**Hand-over note: 10-pole plug-in terminal bridge**

The customer makes rail terminal blocks for 2.5 mm² wire. Panel builders now loop wires to put neighbouring blocks at one potential. They want a plug-in bridge that joins ten blocks in one push. Volume is 1,000,000 a year, and the aim is a factory cost under €0.60.

**Fixed by the blocks**
- Pitch is 5.2 mm, but a mounted row may come out at 5.18 to 5.22 mm. All ten poles must still make contact.
- Each block has a shaft 4.2 mm along the row and 3.2 mm across. The walls between shafts are 1.0 mm thick.
- In each shaft lies a rigid busbar with a plain opening, 2.1 mm along the row and 1.7 mm across. Its underside is 13.3 mm below the wall tops. The shaft is free to 18.5 mm.
- The bridge may stand 7 mm above the wall tops. Another bridge may follow directly, so it must stay within the 52 mm of its ten blocks.

**What it must do**
- Carry 24 A continuously with under 45 K rise, and 300 A for one second.
- Suit 800 V and 8 kV impulse: 8 mm through air and 10 mm along surfaces to the next bridge, with the block wall between. Insulation to UL 94 V-0.
- Go in by thumb with at most 100 N, with a seat the fitter can feel.
- Come out with a 0.6 x 3.5 mm slotted screwdriver. The circuit is dead for both.
- Stay in through a 30 g shock. The blocks have no latch for it, so keep it under 10 g.
- Let an electrician take an inner pole out of use on site with hand tools, and mark which one.

**Design reasoning**

## What the blocks demand

The busbar is rigid and its opening is plain, so the bridge must bring its own spring. With ten poles centred, a row pitch of 5.18 or 5.22 mm puts the end openings 4.5 x 0.02 = 0.09 mm off. I aim for 5 N or more at each contact in a centred opening.

The cases that size the bridge are:
- 24 A in at one end pole and out at the other
- 300 A for one second through one pole
- the legs passing the busbar, in a row at 5.18 or 5.22 mm
- the screwdriver lifting against twenty contacts

Heights below are measured from the bridge's top edge. The wall tops lie at 6.2 mm and the busbar's underside at 19.5 mm.

## A spring inside a 2.1 x 1.7 mm opening

| Option | Result |
|---|---|
| One comb of 1.52 mm strip, each pin slit into two prongs | Two 0.9 mm prongs in a 2.34 mm pin leave a slot of 0.54 mm, a third of the strip. So thin a punch will not last at this volume. |
| One thin blank folded flat on itself along the top | The strip must be spring-hard, and such strip cracks in a flat fold. |
| **Two like flat combs, face to face, one turned over** | Chosen. One die makes both, and each leg bends edgewise. |

Each leg stands out on one side of its pin. The pair is 2.34 mm wide at the contact, so each leg bends 0.12 mm in a 2.1 mm opening. Two strips of 0.76 mm make 1.52 mm, which passes the 1.7 mm side.

## Necks that are both wire and spring

Two necks of 1.65 x 0.76 mm give 2.5 mm², the section of the wire. At 24 A that is 9.6 A/mm². The joining spine is 3.2 mm high: 4.9 mm² for the pair, and about 3.6 mm² at a hole.

An inner leg bends mostly in its neck, 4.4 mm long, with the contact 13.9 mm from the spine. As a stepped beam with E = 125 GPa, the copper alone gives about 50 N/mm:
- **Centred:** 0.12 x 50 = 6 N, and 6 x 13.9 / 0.345 mm³ = 240 MPa.
- **Row at 5.18 or 5.22 mm:** the outermost inner openings are 3.5 x 0.02 = 0.07 mm off. A leg there bends 0.24 mm as its 0.05 mm nose passes, and sees about 475 MPa. At an end pole the slack leg keeps 0.03 mm, or 1.5 N.

Soft copper yields below 140 MPa and would take a set. Bronze is springy enough but conducts far worse. CuCr1Zr in temper R540 yields at 500 MPa and still conducts well. The temper must be on the order.

The end necks run longer, to 14.3 mm. Plain 1.65 mm necks there would give only about 41 N/mm, so their roots are 2 mm wide.

## Finding the opening and staying in it

The paired tips are 1.8 mm wide with 0.6 mm corner radii, so they enter an opening that is 0.09 mm off. A ramp then spreads the load over the push. A nose standing out 0.05 mm a side drops under the busbar and gives the felt seat. Just above it, a leaning land makes the bent leg bear next to the nose.

Friction alone holds 20 x 6 x 0.3 = 36 N. A 10 g bridge at 30 g asks 2.9 N, so no latch is needed.

## A head that cannot be pulled off

| Option | Result |
|---|---|
| Cover slid over the spine | Its slot must be open below along the whole spine, so only friction or small snap hooks resist the screwdriver. |
| **Head moulded over the combs** | Chosen. Plastic closes under the spine and fills the pits and holes in it. |

The 6.2 mm bar adds up as follows: lip 0.9, screwdriver groove 0.9, wall 0.6, spine 3.2, and 0.6 mm of plastic below. Nine notches, 1.2 mm wide, straddle the 1.0 mm walls, and their roots end the travel. The inner collars are 4.0 x 2.95 mm in the 4.2 x 3.2 mm shaft.

## The end poles face the next bridge

If the end poles had collars ending at 9.2 mm like the others, the surface path to the next bridge would be only about 9 mm. The end sleeves therefore keep the copper covered to 10.3 mm. The path becomes 2 x (0.74 + 4.1) + 1.4 = 11 mm.

The sleeves run on to 13.5 mm. They enter the shafts while the tips are still 4 mm above the busbar's underside, and bring the tips to within about 0.25 mm of centre. Along the row, the tips' rounded corners take up the rest. Across it the pins have 0.09 mm a side in the opening, while the sleeves leave up to 0.2 mm, so a square tip could land 0.2 - 0.09 = 0.11 mm onto the busbar. The tips stand 9.3 mm beyond the sleeves, so each degree of tilt adds 0.16 mm. With one degree, a lead on the outer face of each tip has to take off 0.11 + 0.16 = 0.27 mm. The die coins one that takes off 0.3 mm over the last 1 mm, at the price of one more station. Entry that way is to be tested, also with the bridge held tilted.

A sleeve closed round the leg to 13.5 mm would grip it 6 mm from the contact and stiffen it far more than an inner collar does, which ends 10.3 mm from it. Below 10.3 mm it is therefore cored from the rear, with 0.4 mm beside each neck.

## Leaving out a pole

Between collar and shoulder, about 0.6 mm of straight inner neck stays bare. A cutter reaches it there, and the mould shuts on the same place. The top edge has a sunk marking field with a nick at each pole.

## Pieces and processes

| Piece | Count | Material | Process | What it asks of the shape |
|---|---|---|---|---|
| Comb | 2 | copper CuCr1Zr, R540, bought tinned | Progressive die | One thickness but for the coined tips, 0.6 mm corner radii, holes wider than the strip is thick |
| Head | 1 | PA6 V0 | Insert moulding, tool opening across the thickness | 1° draft (0.5° in the sleeve rooms), walls from about 0.55 mm, necks of both combs flush where the steel shuts |

The cost aim decides two things: one die for both combs, and strip tinned on the reel instead of plating loose combs that tangle. The price is that the cut edges, which make the contact, are bare copper.

Each comb has nine half-sheared pegs, 1.02 mm across, pressed into the other's 1.0 mm holes. The legs push the combs apart along the row with 10 x 6 = 60 N. Over eighteen pegs that averages 3.3 N each, plus the legs' moments. No finished parts are bought in.

## Order of assembly

1. Lay one comb in a nest, pegs up.
2. Turn the second over and press the two together.
3. Place the stack in the mould, held by its necks, and mould the head through two gates in the top edge. The gate scars stay 0.15 mm below that edge.
4. Check pitch, height and pin width by camera.

## Check against the brief

| Target | Verdict |
|---|---|
| Contact at 5.18 to 5.22 mm | Met by one leg of each end pole, which bends 0.12 + 0.09 = 0.21 mm. Not shown for the other: at nominal sizes it keeps 0.03 mm of spring, 1.5 N, and the tolerances of pin and opening are still to be summed. Heating in that state is to be tested. |
| Shaft, opening, 52 mm | Met at 5.2 mm pitch: 50.6 mm long, collars 4.0 x 2.95 mm, pins 1.52 mm thick. In a row at 5.22 mm the end collars have only about 0.01 mm left beside the wall, too little for any moulding tolerance, so the outer notches must be wider and entry there is to be tested. Across the row the tips' lead of 0.3 mm covers the 0.27 mm that the sleeves' play and one degree of tilt ask for; entry that way is to be tested too. |
| 7 mm above walls, 18.5 mm below | Met: 6.2 and 16.6 mm |
| 24 A, under 45 K | To be tested. The metal loses 24² x 0.45 mΩ = 0.26 W; the contacts perhaps 0.35 W more. |
| 300 A for 1 s | To be tested. 120 A/mm² heats the neck about 90 K with no heat escaping, but that sum leaves out the contacts. |
| 8 mm air, 10 mm surface | Met: at least 2 x 4.1 + 1.0 = 9.2 mm through air over the wall, and about 11 mm along the surface. The 8 kV test needs the blocks. |
| V-0 | Grade chosen for it; to be tested at these walls |
| Push of 100 N at most | To be tested. Copper alone needs 20 legs x 7.8 N at the nose x 0.42 (friction 0.3 plus the tip's slope) = 66 N, about 80 N with fresh polyamide. At friction 0.45 it can exceed 100 N; if the blocks show that much, the nose must be lower. |
| Felt seat | To be tested |
| Screwdriver removal | Not met as drawn, as prying can bend the legs for good; to be tested with the changes below |
| 30 g, under 10 g | Met: about 7.7 g, held by 36 N |
| Inner pole removable and marked | Bare neck and marking field provided; the hand cut is to be tested, and the air gap from the stub to the idle busbar worked out |
| €0.60 | Not costed. The shared die and reel-tinned strip serve it, but strip, scrap, tools and machine time must be priced before release. |

Weak spots that stay open:
- **Row pitch:** while the noses pass in a row at 5.18 or 5.22 mm, the legs next to the end poles come close to yield. That sum has no tolerances in it yet; with them, the nose may have to shrink. Rows further out rely on the blocks and busbars floating, which the customer has yet to confirm.
- **Groove lip:** at an estimated 85 N pull, the blade bears with 85 / (3.5 x 0.65) = 37 MPa. Bending in the lip may pass the yield of damp polyamide if the bridge is pried in the middle. It should be pried at its ends by turns, in short lifts, so the groove is open near the two ends only, for 5 mm at each. Lifting one end 1 mm leans the pins 13.3 / 46.8 = 0.28 mm at the busbar; less the collars' 0.1 mm of play, a leg then bends 0.12 + 0.18 = 0.30 mm and yields. The bridge therefore needs a groove in the middle for a straight lift, under a thicker lip: 0.5 of the 0.8 mm of height still free makes it (1.4 / 0.9)² = 2.4 times as strong in bending.
- **Bare pins:** pressed flatwise at the tip, a pin yields at 500 x 0.318 / 13.6 = 12 N. Strip thickness sets this, so a pack that keeps load off the pins is still to be designed.
- **Bare contact edges:** their resistance after ageing is to be tested.
- **Relaxing polyamide:** it stiffens the legs when new, then lets go. The 6 N counts the copper alone.

## What is to be done next

1. Try the coined tips in a row of blocks, also with the bridge held tilted. The comb's die is not released before they go in.
2. Draw the thicker lip, middle groove and wider outer notches. Then lift a damp bridge out by the middle, and also by turns at its two ends. The head's mould is not released before the lip holds and the legs stay straight.

design.py (build123d, millimetres) builds the pieces and their assembly, and ends with product, the parts list, where each made piece names the folder of its shop programs. Its other words: joins: how the copies of a body hold; order: each copy with the way it comes from, and how far; part_of: the larger machine; yearly: how many are made in a year; spec: the ratings, loads, sizes and flows of such a product; tools: tool points with their payload.

FILE: design.py
"""Ten-pole plug-in bridge for 2.5 mm2 rail terminal blocks.

Two like copper combs lie face to face in a head that is moulded over them.
x runs along the row, y from the head's top edge to the tips, z through the thickness.
"""
from build123d import *


POLES, PITCH = 10, 5.2
LENGTH, HEIGHT, THICK = 50.6, 22.8, 3.0
SPAN = (POLES - 1) * PITCH

# Comb. The pins plug into the busbars of IEC 60947-7-1 blocks, and each leg springs edgewise against one wall.
# The copper alone presses with 5 N or more. An opening may lie 0.09 off its pin; beyond that the blocks must float.
STRIP = 0.76  # over its tin
OPENING, LEG_SPRING = 2.1, 0.12  # the busbar's opening along the row, and how far it bends a leg
PIN_W = OPENING + 2 * LEG_SPRING
LEG_OFFSET = 0.4  # a leg is this much narrower than its pin, so its back clears the other wall
LAND_Y, CONTACT_Y, LAND_LEAN = 17.6, 19.5, 0.04  # the land leans, so a bent leg bears on the busbar next to the nose
NOSE_H, RELIEF, RELIEF_Y, STEP_L = 0.05, 0.1, 14.7, 0.4  # the nose clicks in under the busbar
TIP_W, TIP_OFFSET, CORNER_R = 1.5, 0.15, 0.6
TIP_LEAD, TIP_LEAD_L = 0.3, 1.0  # coined off the outer face, as a square tip could land 0.27 onto the busbar
SHOULDER_W, SHOULDER_Y, SHOULDER_END, RAMP_END = 3.0, 10.7, 13.0, 15.0
NECK_W = 1.65  # the necks are the springs; a pair has the 2.5 mm2 of the wire
ROOT_W, ROOT_END = 2.0, 7.5  # wider roots make the long end necks as stiff as the others
NECK_OUT = 0.8  # bare neck beyond the head: the mould shuts on it, and a skipped pin is snipped there
SPINE_Y, SPINE_END = 2.4, 5.6
HOLE_D, SINK_D = 1.0, 1.2  # the countersink leads a peg in and takes what it shaves
PEG_D, PEG_H = HOLE_D + 0.02, 0.45  # half-sheared pegs, pressed into the other comb

# Head
DRAFT, EDGE_R, END_R = 1, 0.3, 0.4
BAR_END, COLLAR_END, SLEEVE_END = 6.2, 9.2, 13.5
NOTCH_W, FACE_STEP, LEAD_IN = 1.2, 0.05, 0.2
SLEEVE_W, SLEEVE_SLOPE = 3.7, 15
ROOM_W, ROOM_Y = 2.5, 10.3  # the end legs spring in this room; it leaves 11 mm of creepage to the next bridge
GROOVE_L, GROOVE_W, LIP = 5.0, 0.9, 0.9
GROOVE_SPACING = 44.0  # one groove near each end, as the lip may yield if pried in the middle
GROOVE_DEPTH, GROOVE_R = 0.8, 0.15
PANEL_L, PANEL_W, PANEL_DEPTH, PANEL_AT = 8.2, 2.6, 0.1, (20.6, 3.9)
FIELD_L, FIELD_H, FIELD_DEPTH = 49.5, 2.0, 0.2
NICK_W, NICK_DEPTH = 1.0, 0.25
GATE_SPACING, GATE_Z, GATE_D = 6 * PITCH, 0.9, 0.8
DIMPLE_D, DIMPLE_Y, SCAR_H = 1.7, FIELD_DEPTH + 0.05, 0.1

STACK_Z = THICK / 2 - STRIP
PARTING = THICK / 2 + STRIP
POLE_XS = [pole * PITCH - SPAN / 2 for pole in range(POLES)]
JOINT_Y = (SPINE_Y + SPINE_END) / 2
PEGS = [(x + PITCH / 4, JOINT_Y) for x in POLE_XS[:-1]]
HOLES = [(-x, y) for x, y in PEGS]
REAR = Location((0, 0, STACK_Z))
FRONT = Location((0, 0, PARTING), (0, 180, 0))  # turned over, so its legs stand out the other way


def leg(pole):
    """Corners of one leg: out along its contact edge, round the tip and down its back."""
    half, neck = PIN_W / 2, NECK_W / 2
    tip = [(RELIEF - half, RELIEF_Y), (RELIEF - half, LAND_Y - STEP_L),
           (LAND_LEAN - half, LAND_Y), (-half, CONTACT_Y), (-half - NOSE_H, CONTACT_Y + STEP_L),
           (-TIP_W / 2 - TIP_OFFSET, HEIGHT), (TIP_W / 2 - TIP_OFFSET, HEIGHT), (half - LEG_OFFSET, LAND_Y + STEP_L)]
    if 0 < pole < POLES - 1:
        neck_end = COLLAR_END + NECK_OUT
        out = [(-neck, SPINE_END), (-neck, neck_end), (-half, neck_end + STEP_L), (-half, RELIEF_Y - STEP_L)]
        back = [(half - RELIEF, RAMP_END), (SHOULDER_W / 2, SHOULDER_END), (SHOULDER_W / 2, SHOULDER_Y),
                (neck, neck_end), (neck, SPINE_END)]
    else:
        neck_end, root = SLEEVE_END + NECK_OUT, ROOT_W / 2
        out = [(-root, SPINE_END if pole else SPINE_Y), (-root, ROOT_END), (-neck, COLLAR_END), (-neck, neck_end)]
        back = [(neck + RELIEF, RAMP_END), (neck, neck_end), (neck, COLLAR_END), (root, ROOT_END),
                (root, SPINE_Y if pole else SPINE_END)]
    return [(POLE_XS[pole] + x, y) for x, y in out + tip + back]


def make_comb():
    corners = [corner for pole in range(POLES) for corner in leg(pole)]
    with BuildPart() as comb:
        with BuildSketch() as outline:
            Polygon(corners[::-1], align=None)
            fillet(outline.vertices(), CORNER_R)
        extrude(amount=STRIP)
        with Locations(Plane.XY.offset(STRIP)), Locations(*HOLES):
            CounterSinkHole(HOLE_D / 2, SINK_D / 2, counter_sink_angle=90)
        with BuildSketch(Plane.XY.offset(STRIP)), Locations(*PEGS):
            Circle(PEG_D / 2)
        extrude(amount=PEG_H)
        # The pits behind the pegs key the head
        with BuildSketch(), Locations(*PEGS):
            Circle(PEG_D / 2)
        extrude(amount=PEG_H, mode=Mode.SUBTRACT)
        # Coined lead on the outer face of each tip
        with BuildSketch(Plane.YZ):
            Polygon((HEIGHT - TIP_LEAD_L, 0), (HEIGHT, 0), (HEIGHT, TIP_LEAD), align=None)
        extrude(amount=LENGTH / 2, both=True, mode=Mode.SUBTRACT)
    return comb.part


def make_head():
    comb = make_comb()
    parting, from_top = Plane.XY.offset(PARTING), (Align.CENTER, Align.MIN)
    root = BAR_END - 0.1  # collars and sleeves begin just inside the bar

    # End sleeves
    with BuildPart() as sleeves:
        with BuildSketch(parting) as plan, Locations((0, root)), GridLocations(SPAN, 0, 2, 1):
            Rectangle(SLEEVE_W, SLEEVE_END - root, align=from_top)
        extrude(amount=THICK - 2 * FACE_STEP - PARTING, taper=SLEEVE_SLOPE)
        extrude(plan.sketch, amount=-PARTING, taper=DRAFT)
        levels = sleeves.edges().group_by(Axis.Z)
        fillet((levels[0] + levels[-1]).filter_by(Axis.Y), EDGE_R)
        # Room beside the legs, cored from the rear
        with BuildSketch(parting), Locations((0, ROOM_Y)), GridLocations(SPAN, 0, 2, 1):
            RectangleRounded(ROOM_W, HEIGHT - ROOM_Y, EDGE_R / 2, align=from_top)
        extrude(amount=-PARTING, taper=-DRAFT / 2, mode=Mode.SUBTRACT)

    # Collars; the notches between them straddle the walls of the blocks
    with BuildPart() as collars:
        with BuildSketch(parting) as plan, Locations((0, root)):
            Rectangle(LENGTH, COLLAR_END - root, align=from_top)
            with GridLocations(PITCH, 0, POLES - 1, 1):
                Rectangle(NOTCH_W, COLLAR_END, align=from_top, mode=Mode.SUBTRACT)
        extrude(amount=THICK - FACE_STEP - PARTING, taper=DRAFT)
        extrude(plan.sketch, amount=-PARTING, taper=DRAFT)
        ends = collars.edges().filter_by(Axis.X).filter_by_position(Axis.Y, BAR_END, HEIGHT).group_by(Axis.Z)
        chamfer(ends[0] + ends[-1], LEAD_IN)
        sides = collars.edges().filter_by(Axis.Y).group_by(Axis.Z)[0].sort_by(Axis.X)
        fillet([sides[0], sides[-1]], EDGE_R / 2)

    # A nick: a ramp that deepens toward the rear face
    with BuildPart() as nick:
        with BuildSketch(Plane.YZ):
            Polygon((0, 0), (FIELD_DEPTH + NICK_DEPTH, 0), (FIELD_DEPTH / 2, FIELD_H), align=None)
        extrude(amount=NICK_W / 2, both=True)

    with BuildPart() as head:
        # Bar over the spines
        with BuildSketch(parting) as plan:
            Rectangle(LENGTH, BAR_END, align=from_top)
            fillet(plan.vertices().group_by(Axis.Y)[0], END_R)
        extrude(amount=THICK - PARTING, taper=DRAFT)
        extrude(plan.sketch, amount=-PARTING, taper=DRAFT)
        levels = head.edges().filter_by_position(Axis.Y, -1, SPINE_END).group_by(Axis.Z)
        fillet(levels[0] + levels[-1], EDGE_R)
        add([collars.part, sleeves.part])

        # Grooves for a 0.6 mm screwdriver (ISO 2380); the rear face is plain
        with BuildSketch(Plane.XY.offset(THICK)), Locations((0, LIP)), GridLocations(GROOVE_SPACING, 0, 2, 1):
            Rectangle(GROOVE_L, GROOVE_W, align=from_top)
        extrude(amount=-GROOVE_DEPTH, taper=DRAFT, mode=Mode.SUBTRACT)
        fillet(head.edges(Select.LAST).group_by(Axis.Z)[0], GROOVE_R)

        # Sunk type panel
        with BuildSketch(Plane.XY.offset(THICK)), Locations(PANEL_AT):
            RectangleRounded(PANEL_L, PANEL_W, END_R)
        extrude(amount=-PANEL_DEPTH, taper=DRAFT, mode=Mode.SUBTRACT)

        # Marking field in the top edge, with a nick at each pole
        with BuildSketch():
            Trapezoid(FIELD_L, 2 * FIELD_DEPTH, 45)
        extrude(amount=FIELD_H, taper=DRAFT, mode=Mode.SUBTRACT)
        with GridLocations(PITCH, 0, POLES, 1):
            add(nick.part, mode=Mode.SUBTRACT)
        # Dimples keep the gate scars below the top edge
        with BuildSketch(Plane.XZ), Locations((0, GATE_Z)), GridLocations(GATE_SPACING, 0, 2, 1):
            Circle(DIMPLE_D / 2)
        extrude(amount=-DIMPLE_Y, taper=45, mode=Mode.SUBTRACT)
        with BuildSketch(Plane.XZ.offset(-DIMPLE_Y)), Locations((0, GATE_Z)), GridLocations(GATE_SPACING, 0, 2, 1):
            Circle(GATE_D / 2)
        extrude(amount=SCAR_H, taper=45)

        # Room of the combs; the collars close all round the necks
        with Locations(REAR, FRONT):
            add(comb, mode=Mode.SUBTRACT)
        # No melt reaches the countersinks between the spines
        with Locations((0, JOINT_Y, THICK / 2)):
            Box(SPAN, 2 * HOLE_D, PEG_H, mode=Mode.SUBTRACT)
    return head.part


if __name__ == "__main__":
    head, comb = make_head(), make_comb()
    assembly = Compound(children=[
        Location((0, 0, 0)) * head,  # Head-1
        REAR * comb,  # Comb-1
        FRONT * comb,  # Comb-2
    ])

product = {
    "name": "Ten-pole plug-in terminal bridge",
    "yearly": 1000000,
    "part_of": "row of rail terminal blocks",
    "pieces": {
        "Head": {"folder": "head", "material": "PA6 V0", "finish": "#f03c3c plastic"},
        # The strip must be spring-hard (temper R540, yield 500 MPa) but is named by its alloy alone
        # The strip is bought tinned, so the cut edges are bare copper
        "Comb": {"folder": "comb", "material": "copper CuCr1Zr", "finish": "tin"},
    },
    "joins": [["Comb-2", "Comb-1", "press"], ["Head-1", "Comb-1", "overmould"], ["Head-1", "Comb-2", "overmould"]],
    "order": [{"put": ["Comb-1"]}, {"put": ["Comb-2"], "from": [0, 0, 1], "travel": 5}, {"put": ["Head-1"], "from": [0, -1, 0], "travel": 15}],
    # The voltages hold with the bridge seated in its blocks, whose walls cover the bare pins
    "spec": {"size": [LENGTH, HEIGHT, THICK], "grams": 7.7, "volts": 800, "amps": 24, "hz": 50, "ka": 0.3, "bil_kv": 8, "watts_lost": 0.6,
             # Shaft and opening are the block family's own and follow no public standard
             "mates": [["Head-1", f"bridge shaft {PITCH}"], ["Comb-1", f"busbar opening {OPENING}"], ["Comb-2", f"busbar opening {OPENING}"]],
             "swap": {"pull": [0, -1, 0], "grip": "Head-1", "live": False, "tools": True}},
}
